We need a six-axis arc-welding robot for the integrators who build small welding cells for job shops. They buy a few at a time and compare us with established arms, so it's a mid-priced product: cost matters, but not at the expense of seam quality. Plan on 1,500 a year. It has to carry 3 kg with 1437 mm reach from the first axis to the wrist centre. The torch's centre of mass can sit 150 mm beyond the tool flange and 80 mm off its axis. I want at least 300° of swing at the base, 180°/s on the three main axes, 360°/s on the wrist, and ±0.1 mm repeatability at the flange.

It stands on the floor on four M20 bolts on a 240 mm square, with a foot no bigger than 320 mm square, and weighs 150 kg at most. The tool face is ISO 9409-1-40-4-M6. Our cabinet feeds it 200 V, with 2 kW for the whole arm, through one 72-pin size 16B connector. Customers also bolt a wire feeder near the elbow (four M6, 20 by 46 mm) and want gas and signals there. Expect 0 to 45 °C, dust and spatter. The arm mustn't drop when power fails, and must still know its position after a year switched off. If the controller runs away, hitting the end of travel on a main axis mustn't wreck the structure. Site fitters should be able to change a motor and set the zero again with hand tools and simple gauges.

We have our own machining, sheet-metal, paint and assembly shops. Outside, we can call on foundries, forges, die casters, moulders, gear cutters, heat treaters, welders, extruders and the usual drive and bearing suppliers.

## Design

**What 3 kg costs at full stretch**

The reach fixes the skeleton. I put the shoulder axis 150 mm ahead of the base axis and 500 mm above the floor. The lower arm is 600 mm long. The forearm is 680 mm long and offset 95 mm from the elbow axis, which makes √(680² + 95²) = 687 mm to the wrist centre. The sum is 1437 mm. Links of nearly equal length let the wrist fold back close to the shoulder.

J2 has the worst weight to hold. I budget 9 kg for the lower arm, 19 for the elbow with its drives, 8 for the forearm and 3 for the wrist. Stretched out level, that gives (9×0.30 + 19×0.65 + 8×1.05 + 3×1.30 + 3×1.53) × 9.81 ≈ 313 N m. The same sum at J3 gives about 93 N m. At J5 the torch hangs on a lever of √(242² + 80²) = 255 mm, or 7.5 N m, and at J6 it makes 29.4 × 0.08 = 2.4 N m.

One alternative is to keep the J3 motor at the shoulder and drive the forearm through a parallel link. That takes a 4.3 kg motor off the elbow and saves J2 about 25 N m. But the link adds bearings, and it stops the forearm from folding right over. With the motor at the elbow, J3 gets 320° of travel, so I accept the 25 N m.

**Three main joints built the same way**

J1, J2 and J3 each need a high ratio without play and a bearing that carries the next link. A spur train would need a separate large bearing and would have backlash where the lever is longest. I choose bought strain-wave units with built-in crossed-roller bearings: 142 mm across at J1 and J3, 160 mm at J2. The flexspline is fixed to the motor's link and the circular spline to the other, so a unit of ratio 100 gives 101. A 4000 rpm motor then allows 4000/101 × 6 = 238°/s, and I rate the axes at 225, 215 and 225°/s.

The J2 motor gives 7 × 101 = 707 N m before losses at low speed, so there the joint's 345 N m rating is the limit. At 215°/s it's the motor: 1200 W / 3.75 rad/s = 320 N m before losses. J1 and J3 are rated at 178 N m and peak at 433. The motors sit directly on their axes, with no belts. A draw nut holds each wave generator on its shaft. An M8 plug on the axis lets a hex key reach the draw screw, so a motor comes off without dismantling the arm.

The base plate is separate from the pedestal. That way the J1 reducer can be screwed to it from below on a bench, and the whole turret is then lowered onto two locating pins.

**Iron below, aluminium above**

Pedestal, base plate and turret are cast iron: stiff, cheap, and no load on J2 or J3. The castings beyond the shoulder are A356. All are sand cast, since most need cores and 1,500 a year is thin for large die-casting tools. Weldments would need much jigging and stress relief before boring. The castings have 1.5° of draft, and seats that must line up are cut in one clamping where the shape allows.

The lower arm is a hollow box with 7 mm walls, 88 by 44 mm at the waist. Even J2's full 738 N m peak there gives 738,000 × 44 / ((44×88³ − 30×74³)/12) ≈ 22 MPa. Stiffness and casting set its walls, not strength.

**A slim wrist with wires through it**

J4 must let the wrist leads pass along its axis. A hollow strain-wave unit would do it, but costs more. Two ground spur stages, 17:85 and 17:126, give 37.1 and leave a 28 mm bore through the output gear. The 1 N m motor makes 37 N m before losses, and the joint is rated at 34. One preloaded crossed-roller bearing, 50 × 80 × 13 mm, carries the forearm. Its static tilting limit is 670 N m, above J3's entire peak of 433.

For J5 I could put the motor at the elbow and run a shaft down the tube. That needs bevel gears, and J4's turning would feed into J5. Instead a 60 mm motor lies across the forearm, 125 mm behind the J5 axis. Three spur stages, 19:63, 19:63 and 18:90, give 55.0 and a rated 18 N m. J6 uses the same motor with a small strain-wave unit of ratio 50, rated at 3.7 N m.

All spur gears are 16MnCr5, hobbed, case-hardened and ground. Flank play is 0.04 of the module in each mesh. At J5 it adds up to 0.032/36 + 0.04/31.5/5 + 0.04/31.5/16.6 ≈ 1.2 mrad, or 0.11 mm in all at the flange, 92 mm out.

**Getting the wires past five joints**

Running everything through the joints would need hollow motors or belts. I take the harness outside in a 30 mm sleeve: a loop round the base, a second round the shoulder, up a sheet guide on the lower arm, and over to the elbow. Fitters can see it and replace it. Spatter can reach it too, and that is the price. A plastic sleeve would melt at some 250 °C and bare the 200 V leads, so this one is silicone-coated glass fibre. It runs on along the lower arm, and thinner ones cover the leads that branch off, up to the motors of J1 to J4 and to the J4 bore. Whether it lasts at the shoulder must be shown by a flex test before release.

Four thin leads go on through the J4 bore. The two for J6 become ribbons, wound like a clock spring under a moulded tongue, so J5 can turn ±140°. The wrist cover and the tongue are flame-retardant PBT mouldings. Boxes, brackets and guide are laser-cut, bent steel, which needs no dedicated tools.

Gas and an eight-pin socket end at the elbow, near a milled pad with the feeder's four M6 holes. Four D cells behind the turret back up the encoders. About 12 Ah at under 1 mA lasts more than 12,000 h.

**Ends of travel that give way**

At full speed and reach the arm holds about 311 J about J1, by estimate from the masses above (½ × 40.3 × 3.93²). A rigid stop would pass that into the castings. A soft 20 mm pin in the base plate bends instead. It's drawn to take 280 J over 14 mm, a mean force of 20 kN, or 2400 N m at 120 mm from the axis. With the motor still pushing at 433 N m, 311 J would bend it by 311/(2400 − 433) × 120 ≈ 19 mm. That's 5 mm past its drawing, and turret, rotor and a feeder add to the 311 J. Pin and rib overlap by only 8 mm, so both must be redrawn for the whole sum before a crash test. J2 has a mild steel bar with a loop at each end that flattens at 1840 N m, by up to 18 mm. Against motor and weight, the arm's 209 J (½ × 29.8 × 3.75²) needs 209/(1840 − 738 − 313) × 108 ≈ 29 mm, and rotor and feeder add to that, so the loops must become deeper or stronger. J3 has a hollow mild steel pin with a rubber buffer. All three are replaced after a crash.

**Building and servicing it**

The order is turret and base plate, pedestal, J2 drive, lower arm, elbow, forearm with wrist, then boxes and harness. At zero, a gauge pin slides through reamed holes in both links of J1 to J5; a two-pin gauge sets J6. The J4 motor comes off with its adapter, which swings on a dowel to set the first mesh again, and the J5 motor from behind the side cover. The J6 motor needs side cover, tongue, wrist cover and tool flange off first. The arm must be propped before a braked motor is removed. Since a loose prop can slip, and a dead motor can leave the arm in any pose, the manual makes it a rule that the elbow hangs in a sling from a hand hoist for J2, and the forearm for J3.

**Check against the brief**

- Payload: met on rated torque at J3 (93 of 178 N m), J4 (under 10 of 34), J5 (under 9 of 18 with the wrist's own weight) and J6 (2.4 of 3.7). J2, at 313 of 345, is to be tested: the masses are budgets, and the harness isn't in the sum.
- Reach: met, 1437 mm.
- Base swing: met, 340°.
- Speed: met on ratings, 215°/s at the slowest main axis and 425°/s at the slowest wrist axis, except for J2 lifting at full stretch. There 180°/s takes 313 × 3.14 = 983 W, or about 1310 W at a typical reducer efficiency of 75%, against the motor's 1200. Such a lift lasts under a second, so whether the motor's short overload covers it is to be tested; if not, J2 needs a larger motor.
- Repeatability ±0.1 mm: to be tested. J5's play takes up to 0.06 mm either way, and J4's up to 0.04 mm across it when the wrist is bent.
- Mass: not shown yet. The estimate is 135 kg of the 150 allowed; to be weighed.
- Foot, floor bolts, tool face, connector: met. The foot is 284 mm square.
- 2 kW supply: to be tested on a real welding cycle. The motors' ratings add up to 3.26 kW, so they can't all work at full power together. The cabinet has to cap their sum, and the speed this costs must be worked out.
- Feeder, gas and signals: provided. At full stretch, a feeder over (345 − 313)/(9.81 × 0.74) ≈ 4.4 kg takes J2 past its rating. We must ask the buyer what the feeder weighs; a heavier one needs a larger J2 unit.
- Temperature, dust and spatter: to be tested. The gear rooms are sealed; the harness is exposed.
- Power failure: J2 to J6 have spring-applied brakes; holding to be tested. J1 carries no weight and has no brake, so it may run on by about 50°. That can strike someone entering the cell, so the run-on must be measured before release and given to the integrators, who place the guards by it. A brake would hardly shorten it: even J1's full 433 N m needs 311/433 rad, or 41°.
- Position after a year: met by calculation, with fresh cells.
- Runaway: missed in some poses, where the folded forearm meets the turret before J3's stop and only the controller keeps them apart. J1's motor and the battery box stand where it lands, which leaves no place for pads. So the cabinet needs a watch on J2's and J3's encoders, separate from the controller, that cuts the power in time; the folding room this costs has to be worked out. The model that follows doesn't have this watch, and its release waits for it. Elsewhere J1's pin and J2's bar fall short by the sums above, and J3's stop is to be tested.
- Motor change and zero setting: to be tested with a site fitter. Access and gauge holes are there, but J2 and J3 need a hoist, J4 its gear mesh set again and J6 its covers and flange off.
- Cost at 1,500 a year: not costed.

One more weak spot: J2's peak torque tilts the J1 bearing by an estimated 890 N m for a moment, against 580 allowed in running. Even held steadily, that would give 25,000 h by estimate, but the supplier has to confirm it, or J2's peak must be lowered.

Lifting takes a spreader, the turret's eye and two more in the base plate. Those two come in the box, and must come out again before J1 turns, or the turret's stop rib strikes them. Someone will hook on to the turret's eye alone, and an M8, good for 140 kg, would have almost no margin over the arm's 135 kg. So it's an M10, good for 230 kg, on a boss tall enough for its 17 mm thread.

design.py (build123d, millimetres) builds the pieces and their assembly, and ends with product, the parts list, where each made piece names the folder of its shop programs. Part 1 of 5:

FILE: design.py
"""Six-axis arc-welding robot: 3 kg payload, 1437 mm reach."""

import math
from dataclasses import dataclass, replace
from functools import cache
from itertools import chain

from build123d import *


# ---------------------------------------------------------------- kinds of features

SIDES = {"+X": (1, 0, 0), "-X": (-1, 0, 0), "+Y": (0, 1, 0), "-Y": (0, -1, 0), "+Z": (0, 0, 1), "-Z": (0, 0, -1)}
PITCH = {3: 0.5, 4: 0.7, 5: 0.8, 6: 1, 8: 1.25, 10: 1.5, 16: 2}
CLEARANCE = {3: 3.4, 4: 4.5, 5: 5.5, 6: 6.6, 8: 9, 16: 17.5}
COUNTERBORE = {3: 6, 4: 8, 5: 9.5, 6: 11, 16: 32}
LEAD_IN = 0.5  # chamfer at every seat, spigot and shaft end
PLAY = 0.04  # comes off a spigot
TIGHT = 0.008  # comes off a ball bearing's seat (M7)
EASY = 0.006  # comes off a journal that is pushed in by hand (g5)
PRESS = 0.03  # goes onto the seat of a pressed wheel, and comes off that of the crossed-roller bearing
SMALL_DOWEL, LONG_DOWEL, LARGE_DOWEL = (4, 10), (4, 24), (12, 24)  # they clock or locate the faces of bolted joints
# A diamond pin's head is a spigot's play under size, and is relieved to two lands of this share of its diameter. They stand square to the line
# from the pilot, so the pin still clocks, but its hole may lie 0.1 nearer or further
DIAMOND_LAND, DIAMOND_WAIST = 0.2, 0.8
DIAMOND_PRESS = 0.008  # goes onto its shank (m6)
MASTER_PIN, WRIST_PIN = 6, 4  # at an axis's zero, a gauge pin slides through a reamed hole in each of its two links
CAST_GAP = 2  # between two faces that stay as cast
DRAFT, STOCK = 1.5, 2.5  # on a casting's walls, and on its machined faces
# Where each casting's mould parts, and the pair of cores round its ring or column
PEDESTAL_PARTING, TURRET_PARTING, ARM_PARTING, CASING_PARTING = 145, 358.5, -139, 113
COLUMN_SPLIT, SHOULDER_SPLIT, ELBOW_SPLIT = 115, -91, -70
ON_FLOOR = (Align.CENTER, Align.CENTER, Align.MIN)


@dataclass(frozen=True)
class Holes:
    """Like holes in the face that looks toward side and lies at that coordinate."""

    side: str
    at: float
    points: list  # the other two coordinates, in the order x, y, z
    steps: list  # (diameter, depth), from the mouth inward
    thread: bool = False  # the last step is tapped
    blind: bool = False
    fits: tuple = ()  # diameters that are bored or reamed to a fit


@dataclass(frozen=True)
class Turned:
    """A round piece that stands on z = 0: (diameter, length) of each step outside and inside."""

    outside: list
    inside: list = ()


@dataclass(frozen=True)
class Teeth:
    module: float
    count: int
    start: float
    width: float

    @property
    def tip(self):
        return self.module * (self.count + 2)

    @property
    def thinning(self):
        return self.module * BACKLASH / 2


@dataclass(frozen=True)
class Bulkhead:
    """A fitting that stands on a sheet, with its thread through it and a lock nut behind."""

    thread: float
    across: float
    height: float
    bore: float


@dataclass(frozen=True)
class Panel:
    """A flat of a sheet piece. A flange's own panel has its bend along x, and runs on toward +y."""

    outline: list  # anticlockwise: (x, y) or (x, y, corner radius)
    holes: list = ()  # (x, y, diameter) or (x, y, width, height)
    flanges: list = ()  # (from, to, angle, inside radius, panel)


@dataclass(frozen=True)
class Motor:
    frame: float
    flange: float
    pilot: float
    bolt_circle: float
    bolt: int
    body: float
    cap: float
    cap_across: float
    stack: float
    brake: float
    shaft: float
    shoulder: float
    shaft_end: float
    shaft_screw: int
    key: tuple


@dataclass(frozen=True)
class Reducer:
    case: float
    case_circle: float
    output: float
    output_circle: float
    wave: float
    motor: Motor


def tapped(side, at, points, size, depth, blind=True):
    return Holes(side, at, points, [(size, depth)], thread=True, blind=blind)


def cleared(side, at, points, size, depth, sunk=0):
    return Holes(side, at, points, ([(COUNTERBORE[size], sunk)] if sunk else []) + [(CLEARANCE[size], depth)])


def reamed(side, at, points, size, depth, blind=False, sunk=0):
    return Holes(side, at, points, ([(2 * size, sunk)] if sunk else []) + [(size, depth)], blind=blind, fits=(size,))


def dowelled(side, at, points, dowel=SMALL_DOWEL):
    return reamed(side, at, points, dowel[0], dowel[1] / 2 + 1, blind=True)


def polar(radius, angle, centre=(0, 0)):
    return (centre[0] + radius * math.cos(math.radians(angle)), centre[1] + radius * math.sin(math.radians(angle)))


def ring(diameter, angles, centre=(0, 0)):
    return [polar(diameter / 2, angle, centre) for angle in angles]


def spaced(count, first=0):
    return [first + 360 * k / count for k in range(count)]


def corners(width, height, centre=(0, 0)):
    return [(centre[0] + i * width / 2, centre[1] + j * height / 2) for i, j in ((-1, -1), (1, -1), (1, 1), (-1, 1))]


def both_sides(points):
    """The points and their mirror images across the first axis, as one round."""
    return [(p[0], -p[1], *p[2:]) for p in points] + list(points[::-1])


def centres(a, b):
    return a.module * (a.count + b.count) / 2


def meshed(turn, gear, mate, toward):
    """How far the mate is turned when the gear is turned by turn; toward: the angle at which the mate lies."""
    return (toward + 180 + 180 / mate.count - (turn - toward) * gear.count / mate.count) % (360 / mate.count)


def tab(width, length, holes=(), then=None, corner=0):
    """A square flange; then: (angle, radius, panel) of a further one at its far edge."""
    w = width / 2
    outline = [(-w, 0), (w, 0), (w, length, corner), (-w, length, corner)]
    return Panel(outline, holes, [((w, length), (-w, length), *then)] if then else [])


def along(side, at, point=(0, 0), turn=0):
    """A place on the face at that coordinate, with its z toward side."""
    origin = list(point)
    origin.insert("XYZ".index(side[1]), at)
    return Plane(tuple(origin), SIDES["+Y" if side[1] == "X" else "+X"], SIDES[side]).location * Rot(0, 0, turn)


# ---------------------------------------------------------------- axes

SHOULDER = (150, 500)  # J2: out from J1, and above the floor
ARM_LENGTH = 600
ELBOW_OFFSET = 95
FOREARM_LENGTH = 680
FLANGE_FACE = 92
POSE = {"J1": 118, "J2": -23, "J3": 41, "J4": 0, "J5": 83, "J6": 0}
TRAVEL = {"J1": (-170, 170), "J2": (-95, 155), "J3": (-242, 78), "J4": (-190, 190), "J5": (-140, 140), "J6": (-360, 360)}
STOPS = {"J1": (-171.4, 171.4), "J2": (-97.5, 157.5), "J3": (-243, 79)}  # where the hard stops are met
CENTRE = [(0, 0)]
ARM_TOP = (0, ARM_LENGTH)
ELBOW = (0, -ELBOW_OFFSET)
WRIST_CENTRE = (FOREARM_LENGTH, 0)

# ---------------------------------------------------------------- motors and main reducers

J1_MOTOR = Motor(frame=90, flange=8, pilot=80, bolt_circle=100, bolt=6, body=92, cap=32, cap_across=80, stack=54, brake=0,
                 shaft=14, shoulder=8, shaft_end=35, shaft_screw=4, key=(5, 20))
J2_MOTOR = Motor(frame=132, flange=10, pilot=110, bolt_circle=145, bolt=8, body=151, cap=41, cap_across=96, stack=70, brake=30,
                 shaft=19, shoulder=8, shaft_end=35, shaft_screw=5, key=(6, 20))
J3_MOTOR = replace(J1_MOTOR, body=121, brake=26)
J4_MOTOR = replace(J1_MOTOR, body=86, stack=28, brake=22, shaft=10, shoulder=4, shaft_end=21, key=(3, 8))
WRIST_MOTOR = Motor(frame=60, flange=6, pilot=50, bolt_circle=70, bolt=5, body=62, cap=13, cap_across=48, stack=24, brake=12,
                    shaft=9, shoulder=4, shaft_end=20, shaft_screw=3, key=(3, 12))
GASKET = 0.5
SMALL = Reducer(case=142, case_circle=131, output=112, output_circle=98, wave=78, motor=J1_MOTOR)  # J1 and J3
LARGE = Reducer(case=160, case_circle=148, output=130, output_circle=116, wave=96, motor=J2_MOTOR)  # J2
CASE_ANGLES = [90 * q + 11 * (k - (count - 1) / 2) for q, count in enumerate((7, 6, 7, 6)) for k in range(count)]
OUTPUT_ANGLES = spaced(24)
CASE_DOWEL, OUTPUT_DOWEL = 45, 37.5  # angles on the two bolt circles
J3_CASE_ANGLES = [a for k, a in enumerate(CASE_ANGLES) if k % 13 in (0, 2, 4, 6, 8, 10, 12)]
J3_OUTPUT_ANGLES = [a for k, a in enumerate(OUTPUT_ANGLES) if k % 2 or k % 12 == 0]

# Heights in a main joint, from the face of the link on its output toward the motor
OUTPUT_RECESS, OUTPUT_TOP, OUTPUT_GRIP = 3, 24, 18
CASE_FOOT, CASE_TOP, HOUSING_TOP, MOTOR_FACE = 4, 32, 42, 55
ADAPTER_FOOT, ADAPTER_PILOT, CASE_SCREW_SEAT = 33, 85, 49
WAVE_FOOT, DRAW_NUT_FOOT, DRAW_SCREW_SEAT = 10, 6, 12
MAIN_SEAL, RING_LEAD_IN = (28, 40, 7), 1
ACCESS = 8  # a plug on the axis: old grease comes out there, and a key reaches the draw screw when a motor is changed
INLET_RADIUS = 34  # a second plug: new grease goes in there, at the teeth
SEAL_WASHERS = {6: (6.7, 10, 1), 8: (8.7, 13, 1)}
# J3's stopper is a hollow pin of mild steel with a rubber buffer on its head. The drive's peak leaves it elastic; in a crash its shank bends
# in the relief at the mouth of its seat, and it is then renewed.
STOPPER_D, STOPPER_SUNK, STOPPER_PROUD, BUFFER = 20, 55, 16, 45
STOPPER_HEAD, STOPPER_RELIEF, STOPPER_GRIP = (38, 12), (30, 25), 17
G75, G80 = (74.4, 3.1), (79.4, 3.1)  # JIS B 2401
CASE_RING, OUTPUT_RING, J2_OUTPUT_RING = (118, 2), (85, 1.5), (103, 1.5)

ADAPTER_SPIGOT = [(ADAPTER_PILOT - PLAY, 2.4), (80, 4.1), (ADAPTER_PILOT - PLAY, 2.5)]  # groove for a G80 ring
SMALL_ADAPTER = Turned([*ADAPTER_SPIGOT, (146, 13)], [(MAIN_SEAL[1], 7), (32, 7.8), (J1_MOTOR.pilot, 7.2)])
LARGE_ADAPTER = Turned([*ADAPTER_SPIGOT, (168, 13 - GASKET)], [(MAIN_SEAL[1], 7), (32, 7.8), (J2_MOTOR.pilot, 7.2 - GASKET)])
SMALL_DRAW_NUT = Turned([(24, 4), (J1_MOTOR.shaft - 0.2, 9)], [(COUNTERBORE[4], 6), (CLEARANCE[4], 7)])
LARGE_DRAW_NUT = Turned([(30, 4), (J2_MOTOR.shaft - 0.2, 9)], [(COUNTERBORE[5], 6), (CLEARANCE[5], 7)])


def adapter_holes(adapter, reducer):
    top, thick, motor = sum(length for _, length in adapter.outside), adapter.outside[-1][1], reducer.motor
    return {
        "case screws": cleared("+Z", top, ring(reducer.case_circle, CASE_ANGLES), 5, thick, ADAPTER_FOOT + top - CASE_SCREW_SEAT),
        "motor screws": tapped("+Z", top, ring(motor.bolt_circle, spaced(4, 45)), motor.bolt, thick, blind=False),
    }


SMALL_ADAPTER_HOLES, LARGE_ADAPTER_HOLES = adapter_holes(SMALL_ADAPTER, SMALL), adapter_holes(LARGE_ADAPTER, LARGE)

# ---------------------------------------------------------------- pedestal and base plate

BASE, BASE_CORNER, BOLT_SQUARE = 284, 26, 240
BASE_BOLTS = corners(BOLT_SQUARE, BOLT_SQUARE)
FOOT_PAD, FOOT_UNDER, FOOT_TOP, FOOT_ARCH = 39, 7, 31, (90, 16)
FRAME_UNDER, PEDESTAL_TOP, FRAME_WINDOW = 258, 281, 112
WEB_BACK = 24
COLUMN = [(100, 130, 5), (100, 100, 5), (74, 100, 8), (72, WEB_BACK, 3), (53, WEB_BACK, 3), (51, 108, 10)]  # half of its plan
GUSSET, GUSSET_X = [(104, FOOT_TOP - 1), (104, 106), (-46, FOOT_TOP - 1)], (85, 99)
CONNECTOR_Z, BOX_BOSS = 63, ((66, 85), (WEB_BACK, 44), (FOOT_TOP - 1, 89))
BOX_SCREWS = corners(150, 30, (0, CONNECTOR_Z))
CLAMP_SPAN, BASE_CLAMP, BASE_EARTH = 76, (0, 66), (14, 46)
FOOT_EARTHS = [(-101, -101), (-87, -114)]
WASHER_ROOM = 39  # for an ISO 7089 M20 washer
PLATE_DOWELS, J1_MASTER = [(-95, 90), (100, -80)], (18, -124)
PEDESTAL_HOLES = {
    "floor bolts": Holes("-Z", 0, BASE_BOLTS, [(22, FOOT_TOP)]),
    "plate bolts": tapped("+Z", PEDESTAL_TOP, BASE_BOLTS, 16, PEDESTAL_TOP - FRAME_UNDER, blind=False),
    "dowels": dowelled("+Z", PEDESTAL_TOP, PLATE_DOWELS, LARGE_DOWEL),
    "box screws": tapped("-Y", WEB_BACK, BOX_SCREWS, 5, 12),
    "clamp screws": tapped("+Z", PEDESTAL_TOP, ring(CLAMP_SPAN, (0, 180), BASE_CLAMP), 6, PEDESTAL_TOP - FRAME_UNDER, blind=False),
    "earth screw": tapped("+Z", FOOT_TOP, [BASE_EARTH], 6, FOOT_TOP - FOOT_ARCH[1], blind=False),
    "foot earths": tapped("+Z", FOOT_TOP, FOOT_EARTHS, 5, 10),
    "fixture holes": Holes("+Z", FOOT_TOP, [(x, y) for x in (-28, 0, 28) for y in (0, 36)], [(8, FOOT_TOP - FOOT_ARCH[1])]),
}

PLATE_TOP, J1_FACE, J1_BOSS, J1_BOSS_FILLET, BOLT_SINK = 307, 342, 156, 26, 6
PLATE_SLOT = [(-58, -1), (58, -1), (56, 3), (44, 3), (38, 15, 3), (-38, 15, 3), (-44, 3), (-56, 3)]
# The robot is lifted on three legs and a spreader: by the turret's eye, which then takes 63 kg, and by two M10 transport eyes in these pads
LIFTING_PADS = [(80, -104), (95, 80)]
EQUIPMENT_PAD, PAD_HEIGHT, CORNER_START, CORNER_TOP = (-122, 50), 3, 47, PLATE_TOP + 2
# J1's stop: a soft pin, which a rib under the turret bends by 14 mm to take the 280 J of full speed and reach; it is then renewed
STOP_PIN, STOP_PIN_AT, STOP_PIN_SUNK, STOP_BOSS = (20, 60), (0, 120), 24, 11
PLATE_PADS = [((120, -54), 34, 9), *((place, 30, PAD_HEIGHT) for place in (*LIFTING_PADS, EQUIPMENT_PAD))]  # place, diameter, height
PLATE_POCKET = 132
J1_SCREW_SEAT = J1_FACE - OUTPUT_RECESS + OUTPUT_GRIP - 35
PLATE_HOLES = {
    "screw pocket": Holes("-Z", PEDESTAL_TOP, CENTRE, [(PLATE_POCKET, J1_SCREW_SEAT - PEDESTAL_TOP)], blind=True),
    "output seat": Holes("+Z", J1_FACE, CENTRE, [(SMALL.output, OUTPUT_RECESS)], blind=True, fits=(SMALL.output,)),
    "output screws": cleared("+Z", J1_FACE - OUTPUT_RECESS, ring(SMALL.output_circle, OUTPUT_ANGLES), 5, 35 - OUTPUT_GRIP),
    "output dowel": dowelled("+Z", J1_FACE - OUTPUT_RECESS, ring(SMALL.output_circle, [OUTPUT_DOWEL])),
    "dowels": dowelled("-Z", PEDESTAL_TOP, PLATE_DOWELS, LARGE_DOWEL),
    "mastering hole": reamed("+Z", PLATE_TOP, [J1_MASTER], MASTER_PIN, PLATE_TOP - PEDESTAL_TOP - PLATE_SLOT[4][1]),
    "access plug": tapped("+Z", J1_FACE - OUTPUT_RECESS, CENTRE, ACCESS, 35 - OUTPUT_GRIP, blind=False),
    "plate bolts": cleared("+Z", CORNER_TOP, BASE_BOLTS, 16, CORNER_TOP - PEDESTAL_TOP, BOLT_SINK),
    "grease inlet": tapped("+Z", J1_FACE - OUTPUT_RECESS, [(0, -INLET_RADIUS)], 6, 35 - OUTPUT_GRIP, blind=False),
    "stop pin": Holes("+Z", PLATE_TOP + STOP_BOSS, [STOP_PIN_AT], [(STOP_PIN[0], STOP_PIN_SUNK)], blind=True, fits=STOP_PIN[:1]),
    "lifting pads": tapped("+Z", PLATE_TOP + PAD_HEIGHT, LIFTING_PADS, 10, PLATE_TOP + PAD_HEIGHT - PEDESTAL_TOP, blind=False),
    "equipment pad": tapped("+Z", PLATE_TOP + PAD_HEIGHT, [EQUIPMENT_PAD], 8, PLATE_TOP + PAD_HEIGHT - PEDESTAL_TOP, blind=False),
}

# ---------------------------------------------------------------- turret: x forward, y toward the motors, z from the floor

DECK_UNDER, DECK_TOP, DECK_SIDE, DECK_FRONT = 356, 375, 95, 165
DECK = [(DECK_FRONT - 2, -100, 4), (DECK_FRONT, 21, 20), (128, 75, 20), (92, DECK_SIDE + 3, 10), (-62, DECK_SIDE + 3, 12), (-137, 10, 30),
        (-137, -100, 14)]  # as cast: its side is then milled
J2_FACE, J2_MOTOR_TURN, SHOULDER_RING, J1_HOUSING = -114, 120, 177, 151
WALL_Y = (J2_FACE + CASE_FOOT + 1, -80)
WALL = [(154, DECK_UNDER + 2), (212, 428), (190, 470), (76, 536), (-30, DECK_TOP + 6, 10), (-30, DECK_UNDER + 2)]
# The shelf is a gusset that leans forward from the deck to the ring. Its outline: y, and the way up its slope
SHELF_FOOT, SHELF_LEAN, SHELF_THICK = (160, TURRET_PARTING), 39, 11
SHELF = [(WALL_Y[0] - 0.5, 0), (0, 0), (-3, 23), (-83, 93, 3), (WALL_Y[0] - 0.5, 93)]
RING_PAD = ((226, 239.5), (-108, -96), (473, 527))  # for the witness mark of J2
DOG = ((146, 168), (-17, 22), (TURRET_PARTING, 343))
EYE_SEAT, EYE_AT, EYE_BOSS = 598, (SHOULDER[0], -91), 26
STOP_RIB = ((-132, -76), (-8, 8), (TURRET_PARTING, 346))
DECK_PAD, DECK_BOSS = ((90, 119), (53, 79), (DECK_TOP - 3, DECK_TOP + 3)), ((106, 85), 12)
# J2's stopper is a mild steel bar with a loop at each end, and the arm's lug meets one or the other. The drive's peak, 6.8 kN there, leaves it
# elastic. A crash flattens the loop at 17 kN, 1840 N m: the 189 J of full speed and reach, with the arm's fall, use 14 of its 18 mm. It is then renewed.
CRUSH_LENGTH, CRUSH_BAR, CRUSH_THICK, CRUSH_LOOP, CRUSH_WALL, CRUSH_FILLET = 112, 18, 16, (44, 28), 5, 5.5
J2_STOPPER_RADIUS, J2_STOPPER_TURN, J2_STOPPER_SEAT, STOPPER_PAD = 108, -sum(STOPS["J2"]) / 2, WALL_Y[0] - 1.5, (52, CRUSH_BAR, 4)
J2_STOPPER, STOPPER_DOWEL_SPAN, STOPPER_SINK = polar(J2_STOPPER_RADIUS, J2_STOPPER_TURN - 90, SHOULDER), 32, 6.5
MASTER_EAR, J2_MASTER, J3_MASTER = 20, (-69, 67), (40, -77)  # from their axes
J2_EAR = (SHOULDER[0] + J2_MASTER[0], SHOULDER[1] + J2_MASTER[1])
BRACKET_SCREWS, BRACKET_BOSS = [(82, 366), (-46, 394)], ((-56, -36), (DECK_SIDE - 18, DECK_SIDE + STOCK), (DECK_TOP - 3, 403))
TURRET_CLAMP, STAY_SCREWS = (-87, -82), [(-125, 0.5), (-95, 0.5)]
TURRET_HOLES = {
    "J1 seat": Holes("-Z", DECK_UNDER, CENTRE, [(SMALL.case, J1_FACE + CASE_TOP - DECK_UNDER), (ADAPTER_PILOT, J1_FACE + HOUSING_TOP - DECK_UNDER)],
                     fits=(SMALL.case, ADAPTER_PILOT)),
    "J1 case screws": cleared("-Z", J1_FACE + CASE_TOP, ring(SMALL.case_circle, CASE_ANGLES), 5, HOUSING_TOP - CASE_TOP),
    "J1 case dowel": dowelled("-Z", J1_FACE + CASE_TOP, ring(SMALL.case_circle, [CASE_DOWEL])),
    "J1 mastering hole": reamed("-Z", DECK_UNDER, [(J1_MASTER[1], -J1_MASTER[0])], MASTER_PIN, DECK_TOP - DECK_UNDER),
    "clamp screws": tapped("-Z", DECK_UNDER, ring(CLAMP_SPAN, (0, 180), TURRET_CLAMP), 6, DECK_TOP - DECK_UNDER, blind=False),
    "deck fixture hole": Holes("-Z", DECK_UNDER, [(118, -52)], [(6.5, DECK_TOP - DECK_UNDER)]),
    "wall fixture holes": Holes("-Y", WALL_Y[0], [(4, 396), (52, 474), (128, 396)], [(6.5, WALL_Y[1] - WALL_Y[0])]),
    "stay screws": tapped("+Z", DECK_TOP, STAY_SCREWS, 6, 11),
    "J2 seat": Holes("-Y", J2_FACE + CASE_FOOT, [SHOULDER], [(LARGE.case, CASE_TOP - CASE_FOOT), (ADAPTER_PILOT, HOUSING_TOP - CASE_FOOT)],
                     fits=(LARGE.case, ADAPTER_PILOT)),
    "J2 case screws": cleared("-Y", J2_FACE + CASE_TOP, ring(LARGE.case_circle, [-a - J2_MOTOR_TURN for a in CASE_ANGLES], SHOULDER), 5,
                              HOUSING_TOP - CASE_TOP),
    "J2 case dowel": dowelled("-Y", J2_FACE + CASE_TOP, ring(LARGE.case_circle, [-CASE_DOWEL - J2_MOTOR_TURN], SHOULDER)),
    "J2 mastering hole": reamed("-Y", WALL_Y[0], [J2_EAR], MASTER_PIN, WALL_Y[1] - WALL_Y[0]),
    "stopper screw": tapped("-Y", J2_STOPPER_SEAT, [J2_STOPPER], 6, WALL_Y[1] - J2_STOPPER_SEAT, blind=False),
    "stopper dowels": dowelled("-Y", J2_STOPPER_SEAT, ring(STOPPER_DOWEL_SPAN, spaced(2, J2_STOPPER_TURN), J2_STOPPER), LARGE_DOWEL),
    "eyebolt": tapped("+Z", EYE_SEAT, [EYE_AT], 10, 19, blind=False),
    "bracket screws": tapped("+Y", DECK_SIDE, BRACKET_SCREWS, 6, 12),
}

# ---------------------------------------------------------------- lower arm: z from J2 to J3

# z, half width, outer y, inner y
ARM_ROWS = [(0, 85, -171, -130), (60, 78, -172, -131), (120, 65, -172, -131), (180, 55, -171, -128), (240, 49, -167, -124),
            (300, 46, -163, -120), (360, 45, -159, -115), (420, 44, -154, -110), (480, 46, -150, -106), (540, 55, -148, -103),
            (600, 65.5, -147, -102)]
ARM_EDGE, ARM_WALL, ARM_CORE_EDGE = 6, 7, 3  # wall and core
ARM_HUB, ARM_HUB_BACK, ARM_HEAD, ARM_HEAD_BACK, J3_FACE = 172, -174, 132, -150, -91
ARM_WINDOW, ARM_WINDOWS = 35, [(0, 163 + 143 * k) for k in range(3)]
LOWER_LUG, LOWER_LUG_Y = (200, 262), (-136, -112)  # an arc between two diameters
HUB_PAD = ((78, ARM_HUB / 2 + 1), (ARM_PARTING, -120), (-18, 8))  # for the witness mark of J2; it runs back to the parting
UPPER_LUG = ((-59, -30), (ARM_PARTING, -89), (487, 507))  # runs back to the parting
GUIDE_BOSS, GUIDE_SEATS = (93, 32), [(-196, 182), (-175, 500)]  # y, z
J2_SCREW_SEAT, J3_SCREW_SEAT = J2_FACE - OUTPUT_RECESS + OUTPUT_GRIP - 55, J3_FACE - OUTPUT_RECESS + OUTPUT_GRIP - 35
ARM_EARTH = (0, ARM_LENGTH - 15)
GREASE_POCKET = (96, CENTRE[0], (J2_FACE, J2_FACE - 24))
ARM_HOLES = {
    "J2 seat": Holes("+Y", J2_FACE, CENTRE, [(LARGE.output, OUTPUT_RECESS)], blind=True, fits=(LARGE.output,)),
    "J2 screws": cleared("+Y", J2_FACE - OUTPUT_RECESS, ring(LARGE.output_circle, OUTPUT_ANGLES), 5, 55 - OUTPUT_GRIP),
    "J3 seat": Holes("+Y", J3_FACE, [ARM_TOP], [(SMALL.output, OUTPUT_RECESS)], blind=True, fits=(SMALL.output,)),
    "J3 screws": cleared("+Y", J3_FACE - OUTPUT_RECESS, ring(SMALL.output_circle, J3_OUTPUT_ANGLES, ARM_TOP), 5, 35 - OUTPUT_GRIP),
    "J2 dowel": dowelled("+Y", J2_FACE - OUTPUT_RECESS, ring(LARGE.output_circle, [-OUTPUT_DOWEL])),
    "J3 dowel": dowelled("+Y", J3_FACE - OUTPUT_RECESS, ring(SMALL.output_circle, [-OUTPUT_DOWEL], ARM_TOP)),
    "J2 mastering hole": reamed("+Y", ARM_ROWS[1][3] + 2, [J2_MASTER], MASTER_PIN, 46, sunk=3),
    "J3 mastering hole": reamed("+Y", ARM_ROWS[-2][3] + 1, [(J3_MASTER[0], ARM_LENGTH + J3_MASTER[1])], MASTER_PIN, 48, sunk=3),
    "J2 screw pocket": Holes("-Y", ARM_HUB_BACK, CENTRE, [(144, J2_SCREW_SEAT - ARM_HUB_BACK)], blind=True),
    "J3 screw pocket": Holes("-Y", ARM_HEAD_BACK, [ARM_TOP], [(112, J3_SCREW_SEAT - ARM_HEAD_BACK)], blind=True),
    "J2 access plug": tapped("-Y", J2_SCREW_SEAT, CENTRE, ACCESS, GREASE_POCKET[2][1] - J2_SCREW_SEAT, blind=False),
    "J3 access plug": tapped("-Y", J3_SCREW_SEAT, [ARM_TOP], ACCESS, 35 - OUTPUT_GRIP, blind=False),
    "J2 grease inlet": tapped("-Y", J2_SCREW_SEAT, [(0, INLET_RADIUS)], 6, GREASE_POCKET[2][1] - J2_SCREW_SEAT, blind=False),
    "J3 grease inlet": tapped("-Y", J3_SCREW_SEAT, [(0, ARM_LENGTH + INLET_RADIUS)], 6, 35 - OUTPUT_GRIP, blind=False),
    "earth screw": tapped("-Y", J3_SCREW_SEAT, [ARM_EARTH], 6, 11),
    "fixture holes": Holes("-Y", ARM_HUB_BACK, [(8 * (-1) ** k, z - 8) for k, (_, z) in enumerate(ARM_WINDOWS)], [(6.5, 32)]),
    "lower guide screws": tapped("-Y", GUIDE_SEATS[0][0], ring(CLAMP_SPAN, (0, 180), (0, GUIDE_SEATS[0][1])), 6, 15),
    "upper guide screws": tapped("-Y", GUIDE_SEATS[1][0], ring(CLAMP_SPAN, (0, 180), (0, GUIDE_SEATS[1][1])), 6, 15),
}

# ---------------------------------------------------------------- J4 gears: x along the forearm from above J3

BEARINGS = {"608": (8, 22, 7), "688": (8, 16, 5), "6202": (15, 35, 11), "6803": (17, 26, 5), "6809": (45, 58, 7), "6901": (12, 24, 6),
            "5013": (50, 80, 13)}
# The forearm hangs on one preloaded crossed-roller bearing: weight and J1's peak tilt it by 104 N m, of a static 670. It is still tight at +35 K.
CROSSED_ROLLER = "5013"
# A bearing is pressed by its outer ring only, so that no force crosses its balls
SEAT = {name: outer - (PRESS if name == CROSSED_ROLLER else TIGHT) for name, (_, outer, _) in BEARINGS.items()}
JOURNAL = {name: inner - EASY for name, (inner, _, _) in BEARINGS.items()}
SHIM, END_FLOAT = 0.3, 0.2  # the shims are chosen by depth gauge, 0.1 to 0.5: J4's nips the inner ring by 0.02, J5's takes the play out of its pair
J4_SHIM, J5_SHIM = (50, 57, SHIM), (15, 21, SHIM)
J4_SEAL, J5_SEAL = (60, 72, 7), (45, 55, 4)
KEY, KEY_DEPTH = 3, 0.6  # a key sits 0.6 of its height in the shaft (DIN 6885)
BACKLASH = 0.04

J4_PINION_TEETH, J4_WHEEL_TEETH = Teeth(0.6, 17, 33, 9), Teeth(0.6, 85, 0, 8)
J4_SHAFT_TEETH, J4_GEAR_TEETH = Teeth(1, 17, 17, 15), Teeth(1, 126, 30, 11)
J4_SHAFT_ANGLE, J4_MOTOR_ANGLE, WHEEL_BORE = 2.5, 77, 10
J4_SHAFT_AT = polar(centres(J4_GEAR_TEETH, J4_SHAFT_TEETH), J4_SHAFT_ANGLE)
J4_MOTOR_AT = polar(centres(J4_WHEEL_TEETH, J4_PINION_TEETH), J4_MOTOR_ANGLE, J4_SHAFT_AT)
J4_GEAR_X, J4_SHAFT_X, J4_WHEEL_X, J4_BEARING_X = 100, 110, 109.5, 149.5
SPINDLE_X = J4_BEARING_X + BEARINGS[CROSSED_ROLLER][2] + SHIM
CABLE_BORE, SPINDLE_PILOT, FOREARM_CIRCLE, J4_MASTER = 28, 54, 40, (-17, 47)
FOREARM_BOLTS, FOREARM_DOWEL = ring(FOREARM_CIRCLE, spaced(8, 22.5)), ring(FOREARM_CIRCLE, [0])
# Its journal passes through the bearing and centres the spindle; teeth and journal are ground in one clamping
J4_GEAR_LENGTH = 65.5
J4_GEAR = Turned([(J4_SEAL[0], 27), (65, 3), (J4_GEAR_TEETH.tip, J4_GEAR_TEETH.width), (J4_SHIM[1], 8.5), (JOURNAL[CROSSED_ROLLER], 16)],
                 [(CABLE_BORE, J4_GEAR_LENGTH)])
J4_GEAR_HOLES = {
    "forearm bolts": cleared("+Z", J4_GEAR_LENGTH, FOREARM_BOLTS, 5, J4_GEAR_LENGTH),
    "dowel": reamed("+Z", J4_GEAR_LENGTH, FOREARM_DOWEL, LONG_DOWEL[0], 8, blind=True),
    "mastering hole": reamed("+Z", J4_GEAR_TEETH.start + J4_GEAR_TEETH.width, [J4_MASTER], MASTER_PIN, J4_GEAR_TEETH.width),
}
SPINDLE_WEB, SPINDLE_LENGTH = 11, 14 - SHIM
SPINDLE = Turned([(J4_SEAL[0], 8 - SHIM), (78, 3), (SPINDLE_PILOT - PLAY, 3)], [(BEARINGS[CROSSED_ROLLER][0], 3 - SHIM), (CABLE_BORE, SPINDLE_WEB)])
SPINDLE_HOLES = {
    "forearm bolts": cleared("+Z", SPINDLE_LENGTH, FOREARM_BOLTS, 5, SPINDLE_WEB),
    "dowel": reamed("+Z", SPINDLE_LENGTH, FOREARM_DOWEL, LONG_DOWEL[0], SPINDLE_WEB),
}
# The wheel is pressed on until it clamps the rear bearing's inner ring against the pinion. The fit holds 35 N m, and the peak is 9.4.
J4_SHAFT = Turned([(WHEEL_BORE + 0.02, 11 + END_FLOAT), (JOURNAL["6901"], 6 - END_FLOAT), (J4_SHAFT_TEETH.tip, J4_SHAFT_TEETH.width),
                   (14.4, 8 - END_FLOAT), (JOURNAL["6901"], 6 + END_FLOAT)])
J4_SHAFT_HOLES, J4_SHAFT_KEY = {"wheel screw": tapped("-Z", 0, CENTRE, 3, 8)}, (5.7, 10)  # the key's middle and length
J4_WHEEL = Turned([(J4_WHEEL_TEETH.tip, J4_WHEEL_TEETH.width), (18, 3.5)], [(WHEEL_BORE, 11.5)])
# The neck lets the hob, and a grinding wheel of 100, run out clear of hub and collar. The groove is for a DIN 471 circlip.
J4_PINION_BEARING = 2.5
J4_PINION = Turned([(19, J4_PINION_BEARING - END_FLOAT), (JOURNAL["6803"], 5 + END_FLOAT), (16.2, 1.1), (JOURNAL["6803"], 4.7), (13, 5.7), (8.6, 14),
                    (J4_PINION_TEETH.tip, J4_PINION_TEETH.width)], [(J4_MOTOR.shaft, 17.2), (CLEARANCE[4], 24.8)])
J4_PINION_KEYWAY, J4_PINION_RELIEF = 9.8, (13.4, 1.5)  # the slotting tool runs out into the relief
RETAINER_THICK, RETAINER_SCREWS = 7, ring(90, spaced(6, 30))
RETAINER = Turned([(104, RETAINER_THICK)], [(J4_SEAL[1], RETAINER_THICK)])  # it bears on the outer ring, which stands proud of its seat
RETAINER_HOLES = {"screws": tapped("+Z", RETAINER_THICK, RETAINER_SCREWS, 6, RETAINER_THICK, blind=False)}

# ---------------------------------------------------------------- elbow casing and gearbox front

GEARBOX = [(-87, -4, 70), (-61, 68, 6), (-49, 70, 6), (-34, 85, 8), (37, 84, 10), (98, 39, 10), (99, 0, 40), (80, -46, 70), (36, -85, 60),
           (-22, -88, 60), (-72, -56, 60)]
CASING_BACK, CASING_FRONT, GEARBOX_FACE = 97, 150, 170
BLOCK, BLOCK_X = [(33, -29, 6), (123, -29, 6), (123, 93, 6), (33, 93, 6)], (95, 122)
BULGE_AT, BULGE, BULGE_FRONT = (69, 27), 88, 140
TOP_PAD = ((CASING_BACK + 2, 136), (-28, 37), (76, 97))
ELBOW_RING, WEB_Y = 158, (J3_FACE + CASE_FOOT + 1, -57)
WEB = [(-30, -25), (10, -171), (114, -154, 8), (114, 12), (97, 30)]
CHIN, CHIN_X = [(46, -72), (8, -114), (-30, -156, 10), (-80, -156), (-80, -20)], (86, 116)
J3_STOPPER, STOPPER_BOSS = polar(106, -15.5, ELBOW), 44
J3_EAR = (ELBOW[0] + J3_MASTER[0], ELBOW[1] + J3_MASTER[1])
BLOCK_BOSS = ((115, 3), 10, 127)  # place, diameter, x of its face
FEEDER_SCREWS = corners(20, 46, (117.5, 4))  # for the wire feeder's bracket
FRONT_SCREWS = [(-77, 0), (-62, 46), (-20, 76), (35, 70), (87, 35), (91, 8), (75, -27), (40, -68), (-8, -77), (-55, -55)]
FRONT_DOWEL, FRONT_DOWELS = (5, 16), [(60, 54), (-71, -29)]
# Adapter and motor swing on the dowel until the first mesh has its play; a straight key then reaches the screws past the motor
J4_ADAPTER_SCREWS, J4_ADAPTER_DOWEL = [(103, 85.5), (113, -20), (60, 85.5), (47, -20)], (41, 41)
ELBOW_PLATE_SCREWS = [(48, 0), (76, 0)]
GREASE_INLET, SPOT_FACE = (105, 19), (12, 1)
GREASE_WAY, RETAINER_SINK, GEAR_ROOM = (100.5, 17), 2.5, (132, 23)
J4_FLOOR = CASING_FRONT - GEAR_ROOM[1]
CASING_HOLES = {
    "J3 seat": Holes("-Y", J3_FACE + CASE_FOOT, [ELBOW], [(SMALL.case, CASE_TOP - CASE_FOOT), (ADAPTER_PILOT, HOUSING_TOP - CASE_FOOT)],
                     fits=(SMALL.case, ADAPTER_PILOT)),
    "J3 case screws": cleared("-Y", J3_FACE + CASE_TOP, ring(SMALL.case_circle, [-a for a in J3_CASE_ANGLES], ELBOW), 5, HOUSING_TOP - CASE_TOP),
    "J3 case dowel": dowelled("-Y", J3_FACE + CASE_TOP, ring(SMALL.case_circle, [-CASE_DOWEL], ELBOW)),
    "J3 mastering hole": reamed("-Y", WEB_Y[0], [J3_EAR], MASTER_PIN, WEB_Y[1] - WEB_Y[0]),
    # The bore takes the blow; the screw only keeps the stopper in it, and its head lies below the bend
    "stopper seat": Holes("-Y", WEB_Y[0], [J3_STOPPER], [STOPPER_RELIEF, (STOPPER_D, STOPPER_SUNK), (6, STOPPER_SUNK + 11)], thread=True, blind=True,
                          fits=(STOPPER_D,)),
    "plate screws": Holes("-Y", WEB_Y[0], ELBOW_PLATE_SCREWS, [(8, 15), (6, WEB_Y[1] - WEB_Y[0])], thread=True),
    "gear room": Holes("+X", CASING_FRONT, CENTRE, [GEAR_ROOM, (J4_SEAL[1], 31), (66, CASING_FRONT - CASING_BACK)], fits=(J4_SEAL[1],)),
    "shaft seat": Holes("+X", CASING_FRONT, [J4_SHAFT_AT], [(28, GEAR_ROOM[1]), (SEAT["6901"], GEAR_ROOM[1] + 6), (21, 32)], fits=(SEAT["6901"],)),
    "J4 mastering hole": reamed("+X", J4_FLOOR, [J4_MASTER], MASTER_PIN, J4_FLOOR - CASING_BACK),  # the grease outlet's plug closes it
    "front screws": tapped("+X", CASING_FRONT, FRONT_SCREWS, 6, 15),
    "dowels": Holes("+X", CASING_FRONT, FRONT_DOWELS, [(5, 8)], blind=True, fits=(5,)),
    "grease inlet": Holes("+X", BULGE_FRONT, [GREASE_INLET], [SPOT_FACE, (6, 25)], thread=True),
    "grease way": Holes("-X", BLOCK_X[0], [GREASE_WAY], [(16, 20)], blind=True),
    "grease outlet": Holes("-X", CASING_BACK, [J4_MASTER], [(15, SPOT_FACE[1]), (ACCESS, 12)], thread=True, blind=True),
    "equipment hole": tapped("+X", BLOCK_X[1], [(50, 83)], 5, 6),
    "feeder screws": tapped("+Z", TOP_PAD[2][1], FEEDER_SCREWS, 6, 12),
    "adapter dowel": Holes("-X", BLOCK_X[0], [J4_ADAPTER_DOWEL], [(5, 8)], blind=True, fits=(5,)),
    "wheel room": Holes("-X", BLOCK_X[0], [J4_SHAFT_AT], [(55, 23.5)], blind=True),
    "pinion room": Holes("-X", BLOCK_X[0], [J4_MOTOR_AT], [(24, 29)], blind=True),
    "outer adapter screws": tapped("-X", BLOCK_X[0], J4_ADAPTER_SCREWS[:2], 6, BLOCK_X[1] - BLOCK_X[0], blind=False),
    "inner adapter screws": tapped("-X", BLOCK_X[0], J4_ADAPTER_SCREWS[2:], 6, 13),
}
FRONT_THICK = GEARBOX_FACE - CASING_FRONT
FRONT_HOLES = {
    "spindle seat": Holes("-X", CASING_FRONT, CENTRE, [(SEAT[CROSSED_ROLLER], SPINDLE_X - SHIM - CASING_FRONT), (J4_SEAL[1], FRONT_THICK)],
                          fits=(SEAT[CROSSED_ROLLER], J4_SEAL[1])),
    "shaft seat": Holes("-X", CASING_FRONT, [J4_SHAFT_AT], [(SEAT["6901"], 6), (20, 7.5)], blind=True, fits=(SEAT["6901"],)),
    "screws": cleared("-X", CASING_FRONT, FRONT_SCREWS + RETAINER_SCREWS, 6, FRONT_THICK),
    "washer seats": Holes("+X", GEARBOX_FACE, RETAINER_SCREWS, [(COUNTERBORE[6], RETAINER_SINK)], blind=True),
    "dowels": Holes("-X", CASING_FRONT, FRONT_DOWELS, [(5, 9)], blind=True, fits=(5,)),
}
J4_ADAPTER_THICK, J4_ADAPTER_SINK = 22, 12.5
J4_MOTOR_FACE = BLOCK_X[0] - J4_ADAPTER_THICK - 2 * GASKET
ADAPTER_GASKET = Panel(BLOCK, [(*J4_MOTOR_AT, 33), (*J4_ADAPTER_DOWEL, CLEARANCE[5]), *((*p, CLEARANCE[6]) for p in J4_ADAPTER_SCREWS)])
J4_ADAPTER_HOLES = {
    "motor seat": Holes("-Z", 0, [J4_MOTOR_AT], [(J4_MOTOR.pilot, 3), (23.5, J4_ADAPTER_THICK)], fits=(J4_MOTOR.pilot,)),
    "bearing seat": Holes("+Z", J4_ADAPTER_THICK, [J4_MOTOR_AT], [(32, 9.5), (SEAT["6803"], 16)], blind=True, fits=(SEAT["6803"],)),
    "dowel": Holes("+Z", J4_ADAPTER_THICK, [J4_ADAPTER_DOWEL], [(5, 9)], blind=True, fits=(5,)),
    "adapter screws": cleared("-Z", 0, J4_ADAPTER_SCREWS, 6, J4_ADAPTER_THICK, J4_ADAPTER_SINK),
    "motor screws": tapped("-Z", 0, ring(J4_MOTOR.bolt_circle, spaced(4, 45), J4_MOTOR_AT), 6, 11),
}

# ---------------------------------------------------------------- J5 gears, in the forearm's cheek

J5_PINION_TEETH, J5_WHEEL_TEETH = Teeth(1, 19, 7.5, 9), Teeth(1, 63, 0, 7)
J5_FIRST_TEETH, J5_SECOND_TEETH, J5_GEAR_TEETH = Teeth(1, 19, 15.5, 8), Teeth(0.8, 18, 7.5, 10), Teeth(0.8, 90, 13, 9)
J5_SECOND_AT = (FOREARM_LENGTH - centres(J5_GEAR_TEETH, J5_SECOND_TEETH), 0)
J5_FIRST_AT = (J5_SECOND_AT[0] - centres(J5_WHEEL_TEETH, J5_FIRST_TEETH), 0)
J5_MOTOR_AT = (J5_FIRST_AT[0] - centres(J5_WHEEL_TEETH, J5_PINION_TEETH), 0)
J5_PINION = Turned([(16, 7.5), (J5_PINION_TEETH.tip, J5_PINION_TEETH.width)], [(WRIST_MOTOR.shaft, 16.5)])
J5_WHEEL = Turned([(J5_WHEEL_TEETH.tip, J5_WHEEL_TEETH.width)], [(WHEEL_BORE, J5_WHEEL_TEETH.width)])
J5_FIRST = Turned([(JOURNAL["688"], 5), (WHEEL_BORE + PRESS, 9), (14, 1.5), (J5_FIRST_TEETH.tip, J5_FIRST_TEETH.width), (10, 0.5 - END_FLOAT),
                   (JOURNAL["688"], 5 + END_FLOAT)])
# At the peak torques the inner 608 takes 0.85 kN of its static 1.37, the 6202 takes 2.5 of 3.75, and the 6809 takes 3.2 of 6.1
J5_SECOND = Turned([(JOURNAL["608"], 7), (11, 0.5), (J5_SECOND_TEETH.tip, J5_SECOND_TEETH.width), (12, 0.5),
                    (WHEEL_BORE + PRESS, 8 - END_FLOAT), (JOURNAL["608"], 7 + END_FLOAT)])
J5_FIRST_KEY, J5_SECOND_KEY = (10.5, 6), (21.5, 6)  # the key's middle and length
TRUNNION, TRUNNION_PLAY, TRUNNION_FILLET, CUP_DEPTH = 40, 0.02, 2, 12
TRUNNION_SCREWS, TRUNNION_DOWEL, J5_GEAR_SINK = ring(30, spaced(6)), ring(32, [30]), 5.5
# Both journals are the gear's own, and are ground with its teeth. The larger is a cup: bearing and oil seal run on it, and the trunnion slides into it.
J5_GEAR = Turned([(JOURNAL["6809"], CUP_DEPTH), (49, 1), (J5_GEAR_TEETH.tip, J5_GEAR_TEETH.width), (20, 9 - SHIM), (JOURNAL["6202"], 11 + SHIM)],
                 [(TRUNNION, CUP_DEPTH), (0, 30)])
J5_GEAR_HOLES = {
    "screws": cleared("+Z", J5_GEAR_TEETH.start + J5_GEAR_TEETH.width, TRUNNION_SCREWS, 5, 10, J5_GEAR_SINK),
    "dowel": dowelled("-Z", CUP_DEPTH, TRUNNION_DOWEL),
}

# ---------------------------------------------------------------- forearm

TUBE_ROOT, TUBE_END, TUBE_D, TUBE_WALL, TUBE_FLANGE = 173.5, 505, (71, 83), 5, 25  # wall and flange
BOX_HALF, BOX_SIDE, BOX_BACK, BOX_FRONT, BOX_WALL = 44, 58, 388, 591, 6
BOX_PLAN = [(BOX_BACK, BOX_SIDE + 4), (BOX_BACK, 26, 9), (428, 7, 40), (551, -62), (BOX_FRONT, -62), (BOX_FRONT, BOX_SIDE + 4)]
J5_MOTOR_SEAT, CHEEK_IN, GEAR_FLOOR, CHEEK_OUT, GEAR_COVER_THICK = -40, -38.5, -50, -69, 8
ROOM_FLOOR, MOTOR_PAD = J5_MOTOR_SEAT - 1.5, (61, 61, 10)
ROOM_PLAN = [(404, BOX_SIDE + 4), (404, 28), (432, 14), (523.5, -38.5), (523.5, ROOM_FLOOR), (586.5, ROOM_FLOOR), (586.5, BOX_SIDE + 4)]
CHEEK = both_sides([(520, 28, 5), (545, BOX_HALF - 0.5, 10), (702, BOX_HALF - 0.5, 8), (722, 23, 8)])
COVER_PAD, COVER_PAD_TOP = (84, 52, 22, (660, 0)), -84  # holds the 6202 and a 608
J5_MASTER = (22, -36)  # from its axis
CHEEK_MASTER = [(FOREARM_LENGTH + J5_MASTER[0], J5_MASTER[1])]
# The J6 leads leave by a notch and pass the turning wrist in the tongue's channel, which the side cover closes. Their jackets end in its hollow drum;
# they go on as two ribbons, wound like a clock spring in a well on the hood, under the tongue's lid. The well allows 370 degrees, at radii over 10 ribbons.
LEAD_NOTCH, WRIST_LEAD = ((580, 600), (51, 70), (-8, 8)), 5
TONGUE_Y, TONGUE_SCREWS = 50.5, both_sides([(596, 13)])
TONGUE_LUG = ((BOX_FRONT - 3, 601), (39, TONGUE_Y), (-19, 19))
TONGUE_SEAT = ((BOX_FRONT - 0.6, TONGUE_LUG[0][1]), (TONGUE_Y, BOX_SIDE), (-24, 24))

TONGUE = both_sides([(BOX_FRONT, 19, 2), (604, 19, 3), (612, 12, 3), (FOREARM_LENGTH, 12)])
TONGUE_WALL, CHANNEL, CHANNEL_TOP = 2, 11, BOX_SIDE - TONGUE_Y - 0.1
TONGUE_HOLES = {"screws": cleared("+Z", TONGUE_WALL, TONGUE_SCREWS, 4, TONGUE_WALL)}
RIBBON, RIBBON_SLOT = (9, 1.2), (11, 3.5)  # a fold behind its slot anchors each end
DRUM, DRUM_DEPTH, DRUM_SLOT_ANGLE, COIL_TURNS = 24, 14, 55, 2.5  # the turns at J5's zero
DRUM_DRAFT = 3  # the mould's halves shut on each other in the drum's slot
TONGUE_FILLET, TONGUE_EDGE = TONGUE_WALL / 2, 1.5  # inside and outside corners
WELL, WELL_TOP, SKIRT, SKIRT_DEPTH = (52, 57), TONGUE_Y - 1, (59, 63), 4
CLIP_RIB, CLIP_SCREW, CLIP_BORE, CLIP_ARM = ((443, 457), (-4, 10), (-41, -14)), (450, -21), 12.5, 15  # holds the wrist's leads
J5_GREASE_PLUGS, J5_PLUG_SEAT = [(548, 12), (678, -33)], CHEEK_OUT - GEAR_COVER_THICK + 1.5
TUBE_BOSS = ((196, 8), 14, 38)  # place, diameter, y of its face
SIDE_COVER = both_sides([(BOX_BACK, BOX_HALF, 5), (682, BOX_HALF, 2), (685, 40, 2), (705, 40, 30), (735, 20, 30)])
SIDE_COVER_THICK, SIDE_SCREWS, COUNTERSINK = 4, both_sides([(396, 35), (535, 37)]), 9
GEAR_COVER_SCREWS = both_sides([(548, 36), (617, 37), (658, 37), (711, 28)])
GEAR_COVER_DOWELS = both_sides([(568, 37)])
J5_MOTOR_SCREWS = ring(WRIST_MOTOR.bolt_circle, (45, -45, 135, -135), J5_MOTOR_AT)
GEAR_DEPTH, ROOT_RECESS = GEAR_FLOOR - CHEEK_OUT, 3.5
FOREARM_HOLES = {
    "spindle seat": Holes("-X", TUBE_ROOT, CENTRE, [(SPINDLE_PILOT, ROOT_RECESS), (CABLE_BORE, TUBE_FLANGE)], fits=(SPINDLE_PILOT,)),
    "forearm bolts": tapped("-X", TUBE_ROOT + ROOT_RECESS, FOREARM_BOLTS, 5, 15),
    "spindle dowel": reamed("-X", TUBE_ROOT + ROOT_RECESS, FOREARM_DOWEL, LONG_DOWEL[0], 8, blind=True),
    "mastering hole": reamed("-Y", CHEEK_OUT, CHEEK_MASTER, WRIST_PIN, CHEEK_IN - CHEEK_OUT),
    "output room": Holes("-Y", CHEEK_OUT, [WRIST_CENTRE], [(75, GEAR_DEPTH), (SEAT["6809"], GEAR_DEPTH + 7), (J5_SEAL[1], CHEEK_IN - CHEEK_OUT)],
                         fits=(SEAT["6809"], J5_SEAL[1])),
    "first room": Holes("-Y", CHEEK_OUT, [J5_FIRST_AT], [(68, GEAR_DEPTH), (SEAT["688"], GEAR_DEPTH + 5), (13, GEAR_DEPTH + 6)],
                        blind=True, fits=(SEAT["688"],)),
    "second room": Holes("-Y", CHEEK_OUT, [J5_SECOND_AT], [(68, GEAR_DEPTH), (SEAT["608"], GEAR_DEPTH + 7), (18, GEAR_DEPTH + 8)],
                         blind=True, fits=(SEAT["608"],)),
    "motor pilot": Holes("-Y", CHEEK_OUT, [J5_MOTOR_AT], [(WRIST_MOTOR.pilot, J5_MOTOR_SEAT - CHEEK_OUT)], fits=(WRIST_MOTOR.pilot,)),
    "front motor screws": tapped("-Y", GEAR_FLOOR, J5_MOTOR_SCREWS[:2], 5, J5_MOTOR_SEAT - GEAR_FLOOR, blind=False),
    "rear motor screws": Holes("-Y", CHEEK_OUT, J5_MOTOR_SCREWS[2:], [(6, GEAR_DEPTH - 2), (5, J5_MOTOR_SEAT - CHEEK_OUT)], thread=True),
    "gear cover screws": tapped("-Y", CHEEK_OUT, GEAR_COVER_SCREWS, 4, 10),
    "dowels": Holes("-Y", CHEEK_OUT, GEAR_COVER_DOWELS, [(4, 6)], blind=True, fits=(4,)),
    "clip screw": tapped("+Y", CLIP_RIB[1][1], [CLIP_SCREW], 4, 9),
    "side cover screws": tapped("+Y", BOX_SIDE, SIDE_SCREWS, 4, 10),
    "tongue screws": tapped("+Y", TONGUE_Y, TONGUE_SCREWS, 4, TONGUE_Y - TONGUE_LUG[1][0], blind=False),
    "equipment holes": tapped("+Z", BOX_HALF, [(418, 52), (554, 52), (576, 52)], 3, BOX_WALL, blind=False),
}
GEAR_COVER_HOLES = {
    "output seat": Holes("+Y", CHEEK_OUT, [WRIST_CENTRE], [(SEAT["6202"], 11), (29, 11.7)], blind=True, fits=(SEAT["6202"],)),
    "first seat": Holes("+Y", CHEEK_OUT, [J5_FIRST_AT], [(SEAT["688"], 5), (13, 6)], blind=True, fits=(SEAT["688"],)),
    "second seat": Holes("+Y", CHEEK_OUT, [J5_SECOND_AT], [(SEAT["608"], 7), (18, 8)], blind=True, fits=(SEAT["608"],)),
    "mastering hole": cleared("+Y", CHEEK_OUT, CHEEK_MASTER, WRIST_PIN, GEAR_COVER_THICK),
    "screws": cleared("+Y", CHEEK_OUT, GEAR_COVER_SCREWS, 4, GEAR_COVER_THICK),
    "grease plugs": Holes("-Y", COVER_PAD_TOP, J5_GREASE_PLUGS, [(SPOT_FACE[0], J5_PLUG_SEAT - COVER_PAD_TOP), (6, CHEEK_OUT - COVER_PAD_TOP)],
                          thread=True),
    "dowels": Holes("+Y", CHEEK_OUT, GEAR_COVER_DOWELS, [(4, GEAR_COVER_THICK)], fits=(4,)),
}

# ---------------------------------------------------------------- wrist: x from J5 toward the flange

J6_MOTOR_SEAT, WRIST_DECK_X, J6_SEAT, BARREL_END, BARREL, J6_CASE, J6_OUTPUT = 18, 42, 60, 82, 67, 56, 42
HOOD, HOOD_TOP, HOOD_WALL, HOOD_CORNER, HOOD_GAP, HOOD_DRAFT = (72, 116), -63, 3, 6, 1.5, 1
WRIST_DECK = both_sides([(WRIST_DECK_X, HOOD[1] / 2), (45, HOOD[1] / 2, 3), (60, 44, 3)])
SIDE_BLOCK, SIDE_BLOCK_Y = both_sides([(26, 38, 2), (63, 38, 3), (86, 18, 3)]), (30.5, 49)
COIL_ROOM = 68  # round the hood's well
# The trunnion stands on the floor of a cradle, whose two ribs flank the J6 motor: 73 MPa at J4's peak, 35 at its rated torque
CRADLE_FLOOR, CRADLE_BACK, CRADLE_HALF = (CHEEK_IN + CAST_GAP, -31), -27, 42.5
CRADLE = [(WRIST_DECK_X + 2, CRADLE_FLOOR[0]), (CRADLE_BACK, CRADLE_FLOOR[0], 2), (CRADLE_BACK + 0.5, -22, 5), (13, 30, 5), (WRIST_DECK_X + 2, 30)]
MOTOR_BAY, BAY_FILLET = both_sides([(CRADLE_FLOOR[1], 32.5, 8), (45, 34.5)]), 1
UPSTAND = ((20, WRIST_DECK_X + 2), (-31, 31), (-53, 53))
HOOD_POSTS, HOOD_SCREWS = [(-25, 47), (25, 47)], both_sides([(36, 46)])
WELL_SLOT_RADIUS, WELL_SLOT_ANGLE = 23.8, DRUM_SLOT_ANGLE - 360 * COIL_TURNS
HOOD_SEAT, WRIST_PLUG = 32.8, (54, 43)
J6_CASE_CIRCLE, FLANGE_CIRCLE = 49, 34
J6_CASE_SCREWS, J6_CASE_DOWEL = ring(J6_CASE_CIRCLE, spaced(8)), ring(J6_CASE_CIRCLE, [112.5])
FLANGE_SCREWS, FLANGE_DOWEL = ring(FLANGE_CIRCLE, spaced(8, 22.5)), ring(FLANGE_CIRCLE, [0])
WRIST_HOLES = {
    "reducer seat": Holes("+X", BARREL_END, CENTRE, [(J6_CASE, BARREL_END - J6_SEAT), (38, BARREL_END - J6_MOTOR_SEAT - 4)], fits=(J6_CASE,)),
    "reducer screws": tapped("+X", J6_SEAT, J6_CASE_SCREWS, 3, 8),
    "reducer dowel": dowelled("+X", J6_SEAT, J6_CASE_DOWEL),
    "J6 mastering hole": reamed("+X", SIDE_BLOCK[2][0], [(41, 0)], MASTER_PIN, 9, blind=True),  # a two-pin gauge spans to the flange's pin hole
    "J5 mastering hole": reamed("-Y", CRADLE_FLOOR[0], [J5_MASTER], WRIST_PIN, 8, blind=True),
    "motor pilot": Holes("-X", J6_MOTOR_SEAT, CENTRE, [(WRIST_MOTOR.pilot, 4)], blind=True, fits=(WRIST_MOTOR.pilot,)),
    "motor screws": tapped("-X", J6_MOTOR_SEAT, ring(WRIST_MOTOR.bolt_circle, spaced(4, 45)), 5, 11),
    "posts": tapped("-X", UPSTAND[0][0], HOOD_POSTS, 4, 8),
    "gear dowel": dowelled("-Y", GEAR_FLOOR, TRUNNION_DOWEL),
    "gear screws": tapped("-Y", GEAR_FLOOR, TRUNNION_SCREWS, 5, 13),
    "hood screws": tapped("+Y", HOOD_SEAT, HOOD_SCREWS, 4, 9),
    "equipment hole": tapped("+Z", 38, [WRIST_PLUG], 4, 8),
}


def hood_side(x):
    return HOOD[0] / 2 - (WRIST_DECK_X - x) * math.tan(math.radians(HOOD_DRAFT))


HOOD_HOLES = {
    "top screws": cleared("-X", HOOD_TOP, HOOD_POSTS, 4, HOOD_WALL),
    "side screws": cleared("+Y", HOOD[0] / 2, HOOD_SCREWS, 4, HOOD_WALL + 1),
}
# ISO 9409-1-40-4-M6: 50 h8 spigot and 25 H7 recess, both 6 deep; 6 H7 pin hole
FLANGE = Turned([(16 - PLAY, 2), (58, 3), (50 - 0.02, 6)], [(0, 5), (25, 6)])
FLANGE_HEIGHT, FLANGE_SINK = 11, 4
FLANGE_HOLES = {
    "tool screws": tapped("+Z", FLANGE_HEIGHT, ring(40, spaced(4, 45)), 6, 9, blind=False),
    "tool pin": Holes("+Z", FLANGE_HEIGHT, ring(40, [90]), [(6, 9)], fits=(6,)),
    "flange screws": cleared("+Z", FLANGE_HEIGHT, FLANGE_SCREWS, 3, 9, FLANGE_SINK),
    "dowel": reamed("+Z", FLANGE_HEIGHT, FLANGE_DOWEL, SMALL_DOWEL[0], 9),
}

# ---------------------------------------------------------------- stoppers, boxes and cable furniture

STOPPER_LENGTH = STOPPER_SUNK + STOPPER_PROUD
